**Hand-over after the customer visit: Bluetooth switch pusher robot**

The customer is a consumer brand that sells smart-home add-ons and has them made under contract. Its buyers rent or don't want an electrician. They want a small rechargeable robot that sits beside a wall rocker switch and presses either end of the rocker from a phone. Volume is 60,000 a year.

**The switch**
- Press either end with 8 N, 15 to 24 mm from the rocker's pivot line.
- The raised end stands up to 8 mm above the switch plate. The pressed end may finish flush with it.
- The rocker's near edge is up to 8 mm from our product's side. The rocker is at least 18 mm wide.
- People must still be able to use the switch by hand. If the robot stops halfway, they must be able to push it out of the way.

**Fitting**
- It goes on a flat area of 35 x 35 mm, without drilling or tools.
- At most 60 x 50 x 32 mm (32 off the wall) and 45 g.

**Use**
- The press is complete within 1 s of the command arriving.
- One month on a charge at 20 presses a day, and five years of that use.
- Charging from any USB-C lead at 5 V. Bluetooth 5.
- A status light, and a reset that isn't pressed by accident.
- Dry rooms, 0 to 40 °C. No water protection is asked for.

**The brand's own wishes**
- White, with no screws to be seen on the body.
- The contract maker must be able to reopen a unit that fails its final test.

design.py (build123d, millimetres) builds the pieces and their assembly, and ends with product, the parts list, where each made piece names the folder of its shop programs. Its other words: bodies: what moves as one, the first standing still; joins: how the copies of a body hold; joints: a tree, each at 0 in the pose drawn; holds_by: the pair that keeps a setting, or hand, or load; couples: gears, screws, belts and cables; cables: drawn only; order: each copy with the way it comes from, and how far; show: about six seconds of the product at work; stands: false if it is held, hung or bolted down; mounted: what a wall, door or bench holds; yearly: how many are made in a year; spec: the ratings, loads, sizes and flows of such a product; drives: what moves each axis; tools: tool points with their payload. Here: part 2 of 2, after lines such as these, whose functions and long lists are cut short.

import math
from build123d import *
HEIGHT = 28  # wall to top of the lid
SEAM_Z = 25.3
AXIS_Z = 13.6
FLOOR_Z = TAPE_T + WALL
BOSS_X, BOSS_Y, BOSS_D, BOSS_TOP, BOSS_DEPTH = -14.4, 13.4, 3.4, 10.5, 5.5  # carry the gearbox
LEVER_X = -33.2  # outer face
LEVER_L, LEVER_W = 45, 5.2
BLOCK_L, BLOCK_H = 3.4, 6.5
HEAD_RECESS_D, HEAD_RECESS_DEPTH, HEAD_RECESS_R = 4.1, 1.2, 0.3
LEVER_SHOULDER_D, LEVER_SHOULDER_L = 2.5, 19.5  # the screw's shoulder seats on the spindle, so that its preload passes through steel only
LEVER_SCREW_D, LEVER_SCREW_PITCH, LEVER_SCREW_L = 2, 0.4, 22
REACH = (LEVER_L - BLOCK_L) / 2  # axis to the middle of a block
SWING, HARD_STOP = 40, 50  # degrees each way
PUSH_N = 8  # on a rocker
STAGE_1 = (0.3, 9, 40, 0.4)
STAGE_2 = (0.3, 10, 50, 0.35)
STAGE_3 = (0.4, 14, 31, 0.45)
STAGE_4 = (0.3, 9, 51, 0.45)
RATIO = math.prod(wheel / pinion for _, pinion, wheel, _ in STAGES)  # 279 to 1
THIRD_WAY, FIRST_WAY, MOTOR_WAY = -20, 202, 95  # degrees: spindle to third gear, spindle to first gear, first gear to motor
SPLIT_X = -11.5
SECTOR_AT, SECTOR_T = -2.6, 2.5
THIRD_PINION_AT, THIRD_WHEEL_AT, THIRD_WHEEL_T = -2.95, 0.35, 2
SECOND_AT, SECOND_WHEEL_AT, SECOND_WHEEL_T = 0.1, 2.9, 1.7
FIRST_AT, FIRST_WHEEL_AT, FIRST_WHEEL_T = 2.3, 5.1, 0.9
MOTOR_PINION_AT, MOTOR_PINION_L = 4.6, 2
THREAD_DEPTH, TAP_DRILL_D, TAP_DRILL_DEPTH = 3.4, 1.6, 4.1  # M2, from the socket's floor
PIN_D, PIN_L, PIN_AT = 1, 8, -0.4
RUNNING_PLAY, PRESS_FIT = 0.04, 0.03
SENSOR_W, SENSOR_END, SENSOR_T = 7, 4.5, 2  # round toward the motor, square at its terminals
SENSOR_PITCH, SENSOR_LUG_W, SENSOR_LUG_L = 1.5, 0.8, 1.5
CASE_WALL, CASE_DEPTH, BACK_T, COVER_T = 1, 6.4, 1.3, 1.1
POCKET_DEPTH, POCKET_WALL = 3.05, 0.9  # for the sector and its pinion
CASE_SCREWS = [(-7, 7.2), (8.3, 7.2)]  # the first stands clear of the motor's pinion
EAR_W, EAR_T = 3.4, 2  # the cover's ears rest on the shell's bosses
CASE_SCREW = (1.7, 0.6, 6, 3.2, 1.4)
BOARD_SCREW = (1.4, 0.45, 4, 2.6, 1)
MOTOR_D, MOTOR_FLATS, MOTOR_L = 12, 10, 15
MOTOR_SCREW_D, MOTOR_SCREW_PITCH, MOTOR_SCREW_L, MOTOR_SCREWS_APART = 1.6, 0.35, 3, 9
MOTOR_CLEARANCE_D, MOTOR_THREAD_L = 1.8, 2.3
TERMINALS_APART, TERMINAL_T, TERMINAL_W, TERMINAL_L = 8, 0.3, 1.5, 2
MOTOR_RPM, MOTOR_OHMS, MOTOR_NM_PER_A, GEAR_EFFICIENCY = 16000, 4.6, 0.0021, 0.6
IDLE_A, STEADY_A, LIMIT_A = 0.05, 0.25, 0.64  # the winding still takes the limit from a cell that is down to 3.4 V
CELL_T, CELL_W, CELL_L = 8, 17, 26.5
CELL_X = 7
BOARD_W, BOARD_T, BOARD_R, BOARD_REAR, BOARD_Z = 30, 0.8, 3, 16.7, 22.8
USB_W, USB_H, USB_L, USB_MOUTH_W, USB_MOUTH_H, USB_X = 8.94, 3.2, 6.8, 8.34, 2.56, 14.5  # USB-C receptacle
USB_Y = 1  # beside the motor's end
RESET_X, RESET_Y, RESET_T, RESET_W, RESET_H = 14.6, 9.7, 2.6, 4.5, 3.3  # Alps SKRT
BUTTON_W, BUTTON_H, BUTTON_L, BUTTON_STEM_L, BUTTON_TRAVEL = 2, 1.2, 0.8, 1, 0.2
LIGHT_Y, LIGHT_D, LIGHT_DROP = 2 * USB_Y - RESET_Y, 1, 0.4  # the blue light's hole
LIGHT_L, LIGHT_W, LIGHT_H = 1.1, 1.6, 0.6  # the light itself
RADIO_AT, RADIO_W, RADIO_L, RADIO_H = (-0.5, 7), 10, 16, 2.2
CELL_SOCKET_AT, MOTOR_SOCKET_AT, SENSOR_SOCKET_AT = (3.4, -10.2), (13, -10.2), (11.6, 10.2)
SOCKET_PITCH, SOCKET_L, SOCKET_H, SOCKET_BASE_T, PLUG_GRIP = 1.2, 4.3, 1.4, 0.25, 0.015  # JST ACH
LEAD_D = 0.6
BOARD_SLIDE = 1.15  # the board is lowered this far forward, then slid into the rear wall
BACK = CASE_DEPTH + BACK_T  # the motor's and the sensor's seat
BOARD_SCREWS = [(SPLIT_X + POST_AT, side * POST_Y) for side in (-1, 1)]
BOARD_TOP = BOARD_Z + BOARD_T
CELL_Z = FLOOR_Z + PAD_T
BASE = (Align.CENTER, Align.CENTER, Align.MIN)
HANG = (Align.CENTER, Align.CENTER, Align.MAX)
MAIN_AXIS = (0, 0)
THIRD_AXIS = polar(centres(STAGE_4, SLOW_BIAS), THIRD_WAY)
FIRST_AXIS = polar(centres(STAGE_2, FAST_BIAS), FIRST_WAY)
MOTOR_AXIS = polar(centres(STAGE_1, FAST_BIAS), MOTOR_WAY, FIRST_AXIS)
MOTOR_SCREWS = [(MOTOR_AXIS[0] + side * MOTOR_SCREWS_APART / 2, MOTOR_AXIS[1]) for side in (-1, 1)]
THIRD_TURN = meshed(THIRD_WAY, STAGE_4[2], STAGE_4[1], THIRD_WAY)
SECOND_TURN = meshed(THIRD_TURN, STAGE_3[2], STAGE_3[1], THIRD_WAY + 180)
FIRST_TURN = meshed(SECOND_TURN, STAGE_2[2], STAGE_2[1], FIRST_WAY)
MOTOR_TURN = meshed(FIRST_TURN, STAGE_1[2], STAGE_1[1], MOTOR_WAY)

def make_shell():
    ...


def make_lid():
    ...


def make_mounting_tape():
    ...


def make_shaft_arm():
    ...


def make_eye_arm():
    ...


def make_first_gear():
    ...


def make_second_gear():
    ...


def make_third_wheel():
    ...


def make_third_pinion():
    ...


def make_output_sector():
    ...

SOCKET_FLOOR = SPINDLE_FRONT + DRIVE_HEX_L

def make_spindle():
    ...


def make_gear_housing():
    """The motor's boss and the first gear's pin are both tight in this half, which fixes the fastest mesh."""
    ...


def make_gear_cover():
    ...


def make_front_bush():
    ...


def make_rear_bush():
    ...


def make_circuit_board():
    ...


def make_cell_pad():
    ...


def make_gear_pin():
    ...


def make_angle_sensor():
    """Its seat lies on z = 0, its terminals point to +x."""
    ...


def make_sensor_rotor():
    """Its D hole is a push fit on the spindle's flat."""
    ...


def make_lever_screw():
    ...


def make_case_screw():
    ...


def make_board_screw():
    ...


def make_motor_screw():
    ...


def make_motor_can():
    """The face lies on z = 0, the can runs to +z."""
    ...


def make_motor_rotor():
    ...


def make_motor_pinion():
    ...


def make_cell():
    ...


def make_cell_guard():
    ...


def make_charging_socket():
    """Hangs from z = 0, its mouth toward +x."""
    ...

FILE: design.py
def make_reset_switch():
    """Hangs from z = 0, its button toward +x."""
    with BuildPart() as switch:
        Box(RESET_T, RESET_W, RESET_H, align=HANG)
        with BuildSketch(Plane.YZ.shift_origin((0, 0, -RESET_H / 2)).offset(RESET_T / 2)):
            Rectangle(BUTTON_W + RUNNING_PLAY, BUTTON_H + RUNNING_PLAY)
        extrude(amount=-BUTTON_STEM_L - BUTTON_TRAVEL, mode=Mode.SUBTRACT)
    return switch.part


def make_reset_button():
    with BuildPart() as button:
        with BuildSketch(Plane.YZ.shift_origin((0, 0, -RESET_H / 2)).offset(RESET_T / 2 - BUTTON_STEM_L)):
            Rectangle(BUTTON_W, BUTTON_H)
        extrude(amount=BUTTON_STEM_L + BUTTON_L)
    return button.part


def make_status_light():
    """Hangs from z = 0, and shines toward +x."""
    with BuildPart() as light:
        Box(LIGHT_L, LIGHT_W, LIGHT_H, align=HANG)
    return light.part


def make_radio_module():
    """Its antenna lies toward +y."""
    with BuildPart() as radio:
        Box(RADIO_W, RADIO_L, 0.7, align=BASE)
        with Locations((0, -2)):
            Box(RADIO_W - 1, RADIO_L - 5.5, RADIO_H, align=BASE)  # shield
        with Locations((0, RADIO_L / 2 - 1.8)):
            Box(5, 2, 1.8, align=BASE)  # chip antenna
    return radio.part


def plug_outline(poles, play=0.0):
    """Its leads leave toward -y; the shoulders hold it in, the nose keys it."""
    with BuildSketch(mode=Mode.PRIVATE) as outline:
        with Locations((0, -0.45)):
            Rectangle(poles * SOCKET_PITCH + 2 * play, SOCKET_L - 0.9 + 2 * play)
        with Locations((0, -0.2)):
            Rectangle(poles * SOCKET_PITCH + 0.8 + 2 * play, 1.4 + 2 * play)
        with Locations((SOCKET_PITCH / 2, 1.3)):
            Rectangle(0.6 + 2 * play, 0.6 + 2 * play)
    return outline.sketch


def wire_socket(poles):
    with BuildPart() as socket:
        Box((poles + 1.5) * SOCKET_PITCH, SOCKET_L, SOCKET_H, align=BASE)
        with BuildSketch(Plane.XY.offset(SOCKET_BASE_T)):
            add(plug_outline(poles, -PLUG_GRIP))
        extrude(amount=SOCKET_H, mode=Mode.SUBTRACT)
    return socket.part


def wire_plug(poles):
    with BuildPart() as plug:
        with BuildSketch(Plane.XY.offset(SOCKET_BASE_T)):
            add(plug_outline(poles))
        extrude(amount=SOCKET_H - SOCKET_BASE_T)
    return plug.part


def make_cell_socket():
    return wire_socket(3)


def make_cell_plug():
    return wire_plug(3)


def make_motor_socket():
    return wire_socket(2)


def make_motor_plug():
    return wire_plug(2)


def make_sensor_socket():
    return wire_socket(4)


def make_sensor_plug():
    return wire_plug(4)


def point(axis, along):
    """A gearbox place in the product."""
    return SPLIT_X + along, axis[0], AXIS_Z + axis[1]


def geared(axis, along, turn=0.0):
    """Stands a piece on a gearbox axis, its z toward the rear."""
    return Location(point(axis, along), (0, 90, 90 + turn))


def facing(axis, along, turn=0.0):
    """The same with its z toward the lever."""
    return Location(point(axis, along), (0, -90, turn))


if __name__ == "__main__":
    case_screw, board_screw, motor_screw = make_case_screw(), make_board_screw(), make_motor_screw()
    assembly = Compound(children=[
        Location((0, 0, 0)) * make_shell(),  # Shell-1
        Location((0, 0, SEAM_Z)) * make_lid(),  # Lid-1
        Location((0, 0, 0)) * make_mounting_tape(),  # Mounting tape-1
        geared(MAIN_AXIS, LEVER_X - SPLIT_X, 180) * make_shaft_arm(),  # Shaft arm-1
        geared(MAIN_AXIS, LEVER_X - SPLIT_X) * make_eye_arm(),  # Eye arm-1
        facing(MAIN_AXIS, LEVER_X + HEAD_RECESS_DEPTH - SPLIT_X) * make_lever_screw(),  # Lever screw-1
        geared(MAIN_AXIS, 0) * make_gear_housing(),  # Gear housing-1
        geared(MAIN_AXIS, 0) * make_gear_cover(),  # Gear cover-1
        geared(MAIN_AXIS, -POCKET_DEPTH) * make_front_bush(),  # Front bush-1
        facing(MAIN_AXIS, CASE_DEPTH) * make_rear_bush(),  # Rear bush-1
        geared(MAIN_AXIS, 0) * make_spindle(),  # Spindle-1
        geared(MAIN_AXIS, SECTOR_AT, THIRD_WAY) * make_output_sector(),  # Output sector-1
        geared(MAIN_AXIS, BACK) * make_angle_sensor(),  # Angle sensor-1
        geared(MAIN_AXIS, BACK) * make_sensor_rotor(),  # Sensor rotor-1
        geared(THIRD_AXIS, 0, THIRD_TURN) * make_third_pinion(),  # Third pinion-1
        geared(THIRD_AXIS, THIRD_WHEEL_AT, THIRD_TURN) * make_third_wheel(),  # Third wheel-1
        geared(MAIN_AXIS, SECOND_AT, SECOND_TURN) * make_second_gear(),  # Second gear-1
        geared(FIRST_AXIS, FIRST_AT, FIRST_TURN) * make_first_gear(),  # First gear-1
        geared(FIRST_AXIS, PIN_AT) * make_gear_pin(),  # Gear pin-1
        geared(MOTOR_AXIS, MOTOR_PINION_AT, MOTOR_TURN) * make_motor_pinion(),  # Motor pinion-1
        geared(MOTOR_AXIS, BACK) * make_motor_can(),  # Motor can-1
        geared(MOTOR_AXIS, BACK) * make_motor_rotor(),  # Motor rotor-1
        *[facing(screw, CASE_DEPTH) * motor_screw for screw in MOTOR_SCREWS],  # Motor screw
        facing(CASE_SCREWS[0], -COVER_T) * case_screw,  # Case screw-1
        facing(CASE_SCREWS[1], -COVER_T) * case_screw,  # Case screw-2
        Location((BOSS_X, -BOSS_Y, BOSS_TOP + EAR_T)) * case_screw,  # Case screw-3
        Location((BOSS_X, BOSS_Y, BOSS_TOP + EAR_T)) * case_screw,  # Case screw-4
        *[Location((*screw, BOARD_TOP)) * board_screw for screw in BOARD_SCREWS],  # Board screw
        Location((CELL_X, 0, FLOOR_Z)) * make_cell_pad(),  # Cell pad-1
        Location((CELL_X, 0, CELL_Z)) * make_cell(),  # Cell-1
        Location((CELL_X, 0, CELL_Z)) * make_cell_guard(),  # Cell guard-1
        Location((0, 0, BOARD_Z)) * make_circuit_board(),  # Circuit board-1
        Location((USB_X, USB_Y, BOARD_Z)) * make_charging_socket(),  # Charging socket-1
        Location((RESET_X, RESET_Y, BOARD_Z)) * make_reset_switch(),  # Reset switch-1
        Location((RESET_X, RESET_Y, BOARD_Z)) * make_reset_button(),  # Reset button-1
        Location((BOARD_REAR - LIGHT_L / 2, LIGHT_Y, BOARD_Z)) * make_status_light(),  # Status light-1
        Location((*RADIO_AT, BOARD_TOP)) * make_radio_module(),  # Radio module-1
        Location((*CELL_SOCKET_AT, BOARD_TOP)) * make_cell_socket(),  # Cell socket-1
        Location((*CELL_SOCKET_AT, BOARD_TOP)) * make_cell_plug(),  # Cell plug-1
        Location((*MOTOR_SOCKET_AT, BOARD_TOP)) * make_motor_socket(),  # Motor socket-1
        Location((*MOTOR_SOCKET_AT, BOARD_TOP)) * make_motor_plug(),  # Motor plug-1
        Location((*SENSOR_SOCKET_AT, BOARD_TOP), 180) * make_sensor_socket(),  # Sensor socket-1
        Location((*SENSOR_SOCKET_AT, BOARD_TOP), 180) * make_sensor_plug(),  # Sensor plug-1
    ])

MOTOR = "brushed DC motor N20, 3.7 V, 16000 rpm, 1.55 mN m and 0.8 A at stall"
CELL = "lithium polymer pouch cell 801725, 3.7 V, 300 mAh, 0.9 A in pulses, with protection board and 10k thermistor"
RESET = "side-push tactile switch Alps SKRTLBE010, 4.5 x 3.4 x 3.3, 1.6 N"
SENSOR = "hollow-shaft servo potentiometer 7 x 8 x 2, 10k, 220 degrees, D hole 2 x 1.5, 300000 cycles"
UP, FRONT, REAR, LEFT, RIGHT = [0, 0, 1], [-1, 0, 0], [1, 0, 0], [0, 1, 0], [0, -1, 0]
RISER_Y, LEAD_Z, BEND_R = 15.7, BOARD_TOP + 0.85, 2.2


def lead(colour, start, socket, pole):
    """A lead from the points in start, up the side wall, over the board's edge and into its plug."""
    side = math.copysign(1, socket[1])
    x, mouth, inward = socket[0] + pole * SOCKET_PITCH, socket[1] + side * SOCKET_L / 2, [0, -side, 0]
    rest = [([x, side * RISER_Y, LEAD_Z - BEND_R], UP), ([x, side * (RISER_Y - BEND_R), LEAD_Z], inward), ([x, mouth, LEAD_Z], inward)]
    return {"d": LEAD_D, "finish": f"{colour} plastic", "through": [["body", at, way] for at, way in start + rest]}


def cell_lead(colour, pole):
    x, z = CELL_SOCKET_AT[0] + pole * SOCKET_PITCH, CELL_Z + CELL_T / 2
    return lead(colour, [([x, -CELL_L / 2, z], RIGHT), ([x, -RISER_Y, z + BEND_R + 0.3], UP)], CELL_SOCKET_AT, pole)


def motor_leads():
    x, y, z = point(MOTOR_AXIS, BACK + MOTOR_L + TERMINAL_L)
    near, far, behind = y - TERMINALS_APART / 2, y + TERMINALS_APART / 2, MOTOR_SOCKET_AT[0] + SOCKET_PITCH / 2
    return [lead("red", [([behind - SOCKET_PITCH, near - TERMINAL_T / 2, z], RIGHT), ([behind - SOCKET_PITCH, -RISER_Y, z + BEND_R + 0.4], UP)], MOTOR_SOCKET_AT, -0.5),
            lead("blue", [([x, far, z], REAR), ([x + BEND_R, far - BEND_R, z], RIGHT), ([behind + LEAD_D, near, z], [-0.3, -1, 0]),
                          ([behind, -RISER_Y, z + BEND_R + 0.4], UP)], MOTOR_SOCKET_AT, 0.5)]


def sensor_lead(colour, terminal):
    """It runs back over the cell, and turns out to the side wall under its plug."""
    x, y, z = point((SENSOR_END + SENSOR_LUG_L, terminal * SENSOR_PITCH), BACK + SENSOR_T / 2)
    pole = terminal - 0.5
    under = SENSOR_SOCKET_AT[0] + pole * SOCKET_PITCH
    return lead(colour, [([x, y, z], LEFT), ([x + BEND_R, y + BEND_R, z], REAR), ([under - BEND_R, y + BEND_R, z], REAR), ([under, y + 2 * BEND_R, z], LEFT),
                         ([under, RISER_Y - BEND_R, z], LEFT), ([under, RISER_Y, z + BEND_R], UP)], SENSOR_SOCKET_AT, pole)


def block(side):
    """The middle of a block's pressing face."""
    return [LEVER_X + LEVER_W / 2, side * REACH, AXIS_Z - BLOCK_H / 2]


def forming_screw(size, grams):
    diameter, pitch, length = size[:3]
    return {"bought": f"thread-forming screw for plastics {diameter}x{length}, pan head, cross recess, flat end", "material": "steel", "finish": "zinc steel",
            "grams": grams, "threads": [{"male": True, "d": diameter, "pitch": -pitch, "from": [0, 0, 0], "to": [0, 0, -length]}]}


def torque(amps):
    """At the lever, N m."""
    return round((amps - IDLE_A) * MOTOR_NM_PER_A * RATIO * GEAR_EFFICIENCY, 2)


def hinge(name, moves, axis, along):
    return {"name": name, "type": "hinge", "on": "body", "moves": moves, "at": point(axis, along), "axis": REAR}


def mesh(follows, drive, stage, pinion, wheel):
    return {"follows": follows, "drive": drive, "ratio": -stage[2] / stage[1], "between": [pinion, wheel]}


product = {
    "name": "Bluetooth switch pusher",
    "yearly": 60000,
    "pieces": {
        "Shell": {"folder": "shell", "material": "ABS", "finish": "white plastic"},
        "Lid": {"folder": "lid", "material": "ABS", "finish": "white plastic"},
        "Mounting tape": {"folder": "mounting_tape", "material": "foam", "finish": "white foam"},
        "Shaft arm": {"folder": "shaft_arm", "material": "PC-ABS", "finish": "white plastic"},
        "Eye arm": {"folder": "eye_arm", "material": "PC-ABS", "finish": "white plastic"},
        "Gear housing": {"folder": "gear_housing", "material": "acetal (POM)", "finish": "#e6dfc8 plastic"},
        "Gear cover": {"folder": "gear_cover", "material": "acetal (POM)", "finish": "#e6dfc8 plastic"},
        "Spindle": {"folder": "spindle", "material": "cold-heading steel C10C", "finish": "steel",
                    "threads": [{"male": False, "d": LEVER_SCREW_D, "pitch": LEVER_SCREW_PITCH, "from": [0, 0, SOCKET_FLOOR], "to": [0, 0, SOCKET_FLOOR + THREAD_DEPTH]}]},
        "Output sector": {"folder": "output_sector", "material": "sintered steel", "finish": "dark grey steel"},
        "Third pinion": {"folder": "third_pinion", "material": "free-cutting steel 11SMnPb30", "finish": "steel"},
        "Third wheel": {"folder": "third_wheel", "material": "brass C260", "finish": "brass"},
        "Second gear": {"folder": "second_gear", "material": "PA6-GF30", "finish": "#2a3f8f plastic"},
        "First gear": {"folder": "first_gear", "material": "acetal (POM)", "finish": "#2f7a3c plastic"},
        "Front bush": {"folder": "front_bush", "material": "phosphor bronze", "finish": "bronze"},
        "Rear bush": {"folder": "rear_bush", "material": "phosphor bronze", "finish": "bronze"},
        "Circuit board": {"folder": "circuit_board", "material": "FR4", "finish": "green"},
        "Cell pad": {"folder": "cell_pad", "material": "foam", "finish": "black foam"},
        "Lever screw": {"bought": "wafer-head shoulder screw M2, shoulder 2.5 x 19.5, cross recess, with nylon locking patch", "material": "stainless steel 304", "finish": "steel", "grams": 0.85,
                        "threads": [{"male": True, "d": LEVER_SCREW_D, "pitch": LEVER_SCREW_PITCH, "from": [0, 0, -LEVER_SHOULDER_L], "to": [0, 0, -LEVER_SCREW_L]}]},
        "Case screw": forming_screw(CASE_SCREW, 0.16),
        "Board screw": forming_screw(BOARD_SCREW, 0.08),
        "Motor screw": {"bought": "ISO7045 M1.6x3"},  # put in with threadlocker
        "Gear pin": {"bought": "ISO2338 1x8"},
        "Angle sensor": {"bought": SENSOR, "material": "PPS with a carbon track", "finish": "black plastic", "grams": 0.14},
        "Sensor rotor": {"bought": SENSOR, "material": "PPS with a bronze wiper", "finish": "white plastic", "grams": 0.03},
        "Motor can": {"bought": MOTOR, "material": "steel", "finish": "zinc steel", "grams": 3.9,
                      "threads": [{"male": False, "d": MOTOR_SCREW_D, "pitch": MOTOR_SCREW_PITCH, "from": [side * MOTOR_SCREWS_APART / 2, 0, 0],
                                   "to": [side * MOTOR_SCREWS_APART / 2, 0, MOTOR_THREAD_L]} for side in (-1, 1)]},
        "Motor rotor": {"bought": MOTOR, "material": "steel", "finish": "steel", "grams": 1.4},
        "Motor pinion": {"bought": "motor pinion, module 0.3, 9 teeth, profile shift +0.4, tip diameter 3.48, 2 long, reamed to press on a 1 mm shaft",
                         "material": "brass C360", "finish": "brass", "grams": 0.1},
        "Cell": {"bought": CELL, "material": "foil pouch, lithium polymer", "finish": "silver foil", "grams": 6.4},
        "Cell guard": {"bought": CELL, "material": "circuit board under polyimide tape", "finish": "yellow tape", "grams": 0.5},
        "Charging socket": {"bought": "USB-C receptacle GCT USB4125, 6 pins, 5 V 3 A", "material": "stainless steel", "finish": "steel", "grams": 0.6},
        "Reset switch": {"bought": RESET, "material": "PA6", "finish": "steel", "grams": 0.08},
        "Reset button": {"bought": RESET, "material": "PA6", "finish": "white plastic", "grams": 0.02},
        "Status light": {"bought": "side-view chip LED 0603, blue", "material": "FR4 under clear epoxy", "finish": "white plastic", "grams": 0.002},
        "Radio module": {"bought": "Bluetooth 5 module Raytac MDBT42Q-512K, 3.3 V", "material": "FR4 with a tin shield", "finish": "tin", "grams": 0.65},
        "Cell socket": {"bought": "JST ACH header BM03B, 3 poles, 2 A", "material": "LCP", "finish": "ivory plastic", "grams": 0.04},
        "Cell plug": {"bought": "JST ACH plug ACHR-03V-S, 3 poles, 2 A", "material": "PBT", "finish": "white plastic", "grams": 0.03},
        "Motor socket": {"bought": "JST ACH header BM02B, 2 poles, 2 A", "material": "LCP", "finish": "ivory plastic", "grams": 0.03},
        "Motor plug": {"bought": "JST ACH plug ACHR-02V-S, 2 poles, 2 A", "material": "PBT", "finish": "white plastic", "grams": 0.02},
        "Sensor socket": {"bought": "JST ACH header BM04B, 4 poles, 2 A", "material": "LCP", "finish": "ivory plastic", "grams": 0.05},
        "Sensor plug": {"bought": "JST ACH plug ACHR-04V-S, 4 poles, 2 A", "material": "PBT", "finish": "white plastic", "grams": 0.04},
    },
    "bodies": {
        "body": ["Shell-1"],
        "lever": ["Spindle-1", "Output sector-1", "Sensor rotor-1", "Shaft arm-1", "Eye arm-1", "Lever screw-1"],
        "third gear": ["Third pinion-1", "Third wheel-1"],
        "second gear": ["Second gear-1"],
        "first gear": ["First gear-1"],
        "rotor": ["Motor rotor-1", "Motor pinion-1"],
        "button": ["Reset button-1"],
    },
    "joins": [
        ["Lid-1", "Shell-1", "snap"],
        ["Mounting tape-1", "Shell-1", "glue"],
        ["Cell pad-1", "Shell-1", "glue"],
        ["Cell-1", "Cell pad-1", "glue"],
        ["Cell guard-1", "Cell-1", "glue"],
        ["Front bush-1", "Gear cover-1", "press"],
        ["Rear bush-1", "Gear housing-1", "press"],
        ["Gear pin-1", "Gear housing-1", "press"],  # it stands in the cover, and is pressed home as the case closes
        ["Motor can-1", "Gear housing-1", "press"],
        ["Angle sensor-1", "Gear housing-1", "press"],  # by its two pegs
        ["Output sector-1", "Spindle-1", "press"],  # in a jig that clocks the fan to the hexagon
        ["Third wheel-1", "Third pinion-1", "press"],
        ["Motor pinion-1", "Motor rotor-1", "press"],  # against an anvil under the shaft's rear end, which spares the motor's bearings
        ["Shaft arm-1", "Spindle-1", "press"],
        ["Eye arm-1", "Shaft arm-1", "press"],
        *[[f"{part}-1", "Circuit board-1", "solder"] for part in ("Charging socket", "Reset switch", "Status light", "Radio module", "Cell socket", "Motor socket", "Sensor socket")],
        ["Cell plug-1", "Cell socket-1", "press"],
        ["Motor plug-1", "Motor socket-1", "press"],
        ["Sensor plug-1", "Sensor socket-1", "press"],
    ],
    "joints": [
        {**hinge("lever", "lever", MAIN_AXIS, SECTOR_AT), "range": [-SWING, SWING]},  # the controller's; the rocker or the wall is met first
        hinge("third gear", "third gear", THIRD_AXIS, THIRD_WHEEL_AT),
        hinge("second gear", "second gear", MAIN_AXIS, SECOND_WHEEL_AT),
        hinge("first gear", "first gear", FIRST_AXIS, FIRST_WHEEL_AT),
        hinge("rotor", "rotor", MOTOR_AXIS, CASE_DEPTH),
        {"name": "reset", "type": "slide", "on": "body", "moves": "button", "at": [RESET_X, RESET_Y, BOARD_Z - RESET_H / 2], "axis": FRONT,
         "range": [0, BUTTON_TRAVEL], "holds_by": ["Reset button-1", "Reset switch-1"]},  # the switch's own dome returns it
    ],
    "couples": [
        mesh("third gear", "lever", STAGE_4, "Third pinion-1", "Output sector-1"),
        mesh("second gear", "third gear", STAGE_3, "Second gear-1", "Third wheel-1"),
        mesh("first gear", "second gear", STAGE_2, "First gear-1", "Second gear-1"),
        mesh("rotor", "first gear", STAGE_1, "Motor pinion-1", "First gear-1"),
    ],
    "drives": [{"joint": "lever", "by": ["Motor can-1", "Motor rotor-1"], "rated": torque(STEADY_A), "peak": torque(LIMIT_A),
                "speed": round(MOTOR_RPM * 6 / RATIO), "brake": False}],
    "tools": [{"on": "Shaft arm-1", "at": block(-1), "payload_kg": PUSH_N / 10}],
    # Rails. VBUS: 5 V, 1 A from the USB-C socket, which has 5.1 kohm to ground on each CC pin, to the charger U2 (150 mA, 4.2 V, stopped by the cell's thermistor outside 0 to 45 C).
    # VBAT: 3.7 V, 0.64 A peak from the cell through its protection board, by the red and black leads and BT1; the white lead is the thermistor's.
    # +3V3: 3.3 V, 20 mA from the regulator U3, to the radio U1 and the angle sensor.
    # Motor: the H-bridge Q1 to Q4 (4 A) on VBAT, by J3 and the red and blue leads. Each gate has its own pin of the radio, which keeps the dead time.
    # The radio reads the current on a filtered shunt, pulses a low side to hold it to the limit, slows the lever before its set end, and ends a stall after a second.
    # There is no brake and no stop button: at rest and during a reset all four transistors are off and leave the motor open,
    # so that a hand turns the lever against friction alone, which also holds it level.
    # Angle: the potentiometer on the spindle's flat, by J2 and the brown, yellow and grey leads; a pin of the radio feeds it while it is read.
    # Its reading with the lever level is stored at the final test, which also lowers the current limit if a stall presses over 10 N. Reset switch and light are on the board. No lead crosses the joint.
    # The leads come on the cell, the motor and the sensor, and are crimped into their plugs.
    "cables": [cell_lead("red", -1), cell_lead("black", 0), cell_lead("white", 1), *motor_leads(),
               sensor_lead("brown", -1), sensor_lead("yellow", 0), sensor_lead("grey", 1)],

    "order": [
        {"group": "motor", "steps": [{"put": ["Motor can-1", "Motor rotor-1"]}, {"put": ["Motor pinion-1"], "from": FRONT, "travel": 5}]},
        {"group": "housing", "steps": [
            {"put": ["Gear housing-1"]},
            {"put": ["Rear bush-1"], "from": FRONT, "travel": 10},
            {"put": ["@motor"], "from": REAR, "travel": 8},
            {"put": ["Motor screw-1", "Motor screw-2"], "from": FRONT, "travel": 10}]},
        {"group": "output", "steps": [{"put": ["Spindle-1"]}, {"put": ["Output sector-1"], "from": REAR, "travel": 14}]},
        {"group": "third", "steps": [{"put": ["Third pinion-1"]}, {"put": ["Third wheel-1"], "from": REAR, "travel": 8}]},
        {"group": "gearbox", "steps": [
            {"put": ["Gear cover-1"]},
            {"put": ["Front bush-1"], "from": REAR, "travel": 10},
            {"put": ["Gear pin-1"], "from": REAR, "travel": 5},
            {"put": ["@output"], "from": REAR, "travel": 14},
            {"put": ["@third"], "from": REAR, "travel": 16},
            {"put": ["Second gear-1"], "from": REAR, "travel": 12},
            {"put": ["First gear-1"], "from": REAR, "travel": 10},
            {"put": ["@housing"], "from": REAR, "travel": 12},
            {"put": ["Case screw-1", "Case screw-2"], "from": FRONT, "travel": 10},
            {"put": ["Angle sensor-1", "Sensor rotor-1"], "from": REAR, "travel": 20}]},
        {"group": "board", "steps": [
            {"put": ["Circuit board-1"]},
            {"put": ["Radio module-1", "Cell socket-1", "Motor socket-1", "Sensor socket-1"], "from": UP, "travel": 5},
            {"put": ["Charging socket-1"], "from": [0, 0, -1], "travel": 5},
            {"put": ["Reset switch-1", "Reset button-1"], "from": [0, 0, -1], "travel": 5},
            {"put": ["Status light-1"], "from": [0, 0, -1], "travel": 5}]},
        {"put": ["Shell-1"]},
        {"put": ["Cell pad-1"], "from": UP, "travel": 26},
        {"put": ["Cell-1", "Cell guard-1"], "from": UP, "travel": 26},
        {"put": ["@gearbox"], "from": UP, "travel": 26},
        {"put": ["Case screw-3", "Case screw-4"], "from": UP, "travel": 22},
        {"put": ["@board"], "path": [[-BOARD_SLIDE, 0, 0], [0, 0, 12]]},
        {"put": ["Board screw-1", "Board screw-2"], "from": UP, "travel": 10},
        {"put": ["Sensor plug-1", "Motor plug-1", "Cell plug-1"], "from": UP, "travel": 5},
        {"put": ["Shaft arm-1"], "from": FRONT, "travel": 10},
        {"put": ["Eye arm-1"], "from": FRONT, "travel": 8},
        {"put": ["Lever screw-1"], "from": FRONT, "travel": 26},
        {"put": ["Lid-1"], "from": UP, "travel": 24},
        {"put": ["Mounting tape-1"], "from": [0, 0, -1], "travel": 5},
    ],
    "show": [
        {"light": True, "seconds": 0.6},
        {"move": {"lever": 27}, "seconds": 1},
        {"move": {"lever": 0}, "seconds": 1},
        {"move": {"lever": -27}, "seconds": 1},
        {"move": {"lever": 0}, "seconds": 1},
        {"move": {"reset": BUTTON_TRAVEL}, "seconds": 0.5},
        {"move": {"reset": 0}, "seconds": 0.5},
    ],
    "stands": False,
    "mounted": ["Mounting tape-1"],
    "spec": {"size": [52, LEVER_L, HEIGHT], "grams": 38, "volts": 3.7, "watts": 2,
             "loads": [{"on": arm, "newtons": PUSH_N, "way": UP, "at": block(side)} for arm, side in (("Shaft arm-1", -1), ("Eye arm-1", 1))]},
}
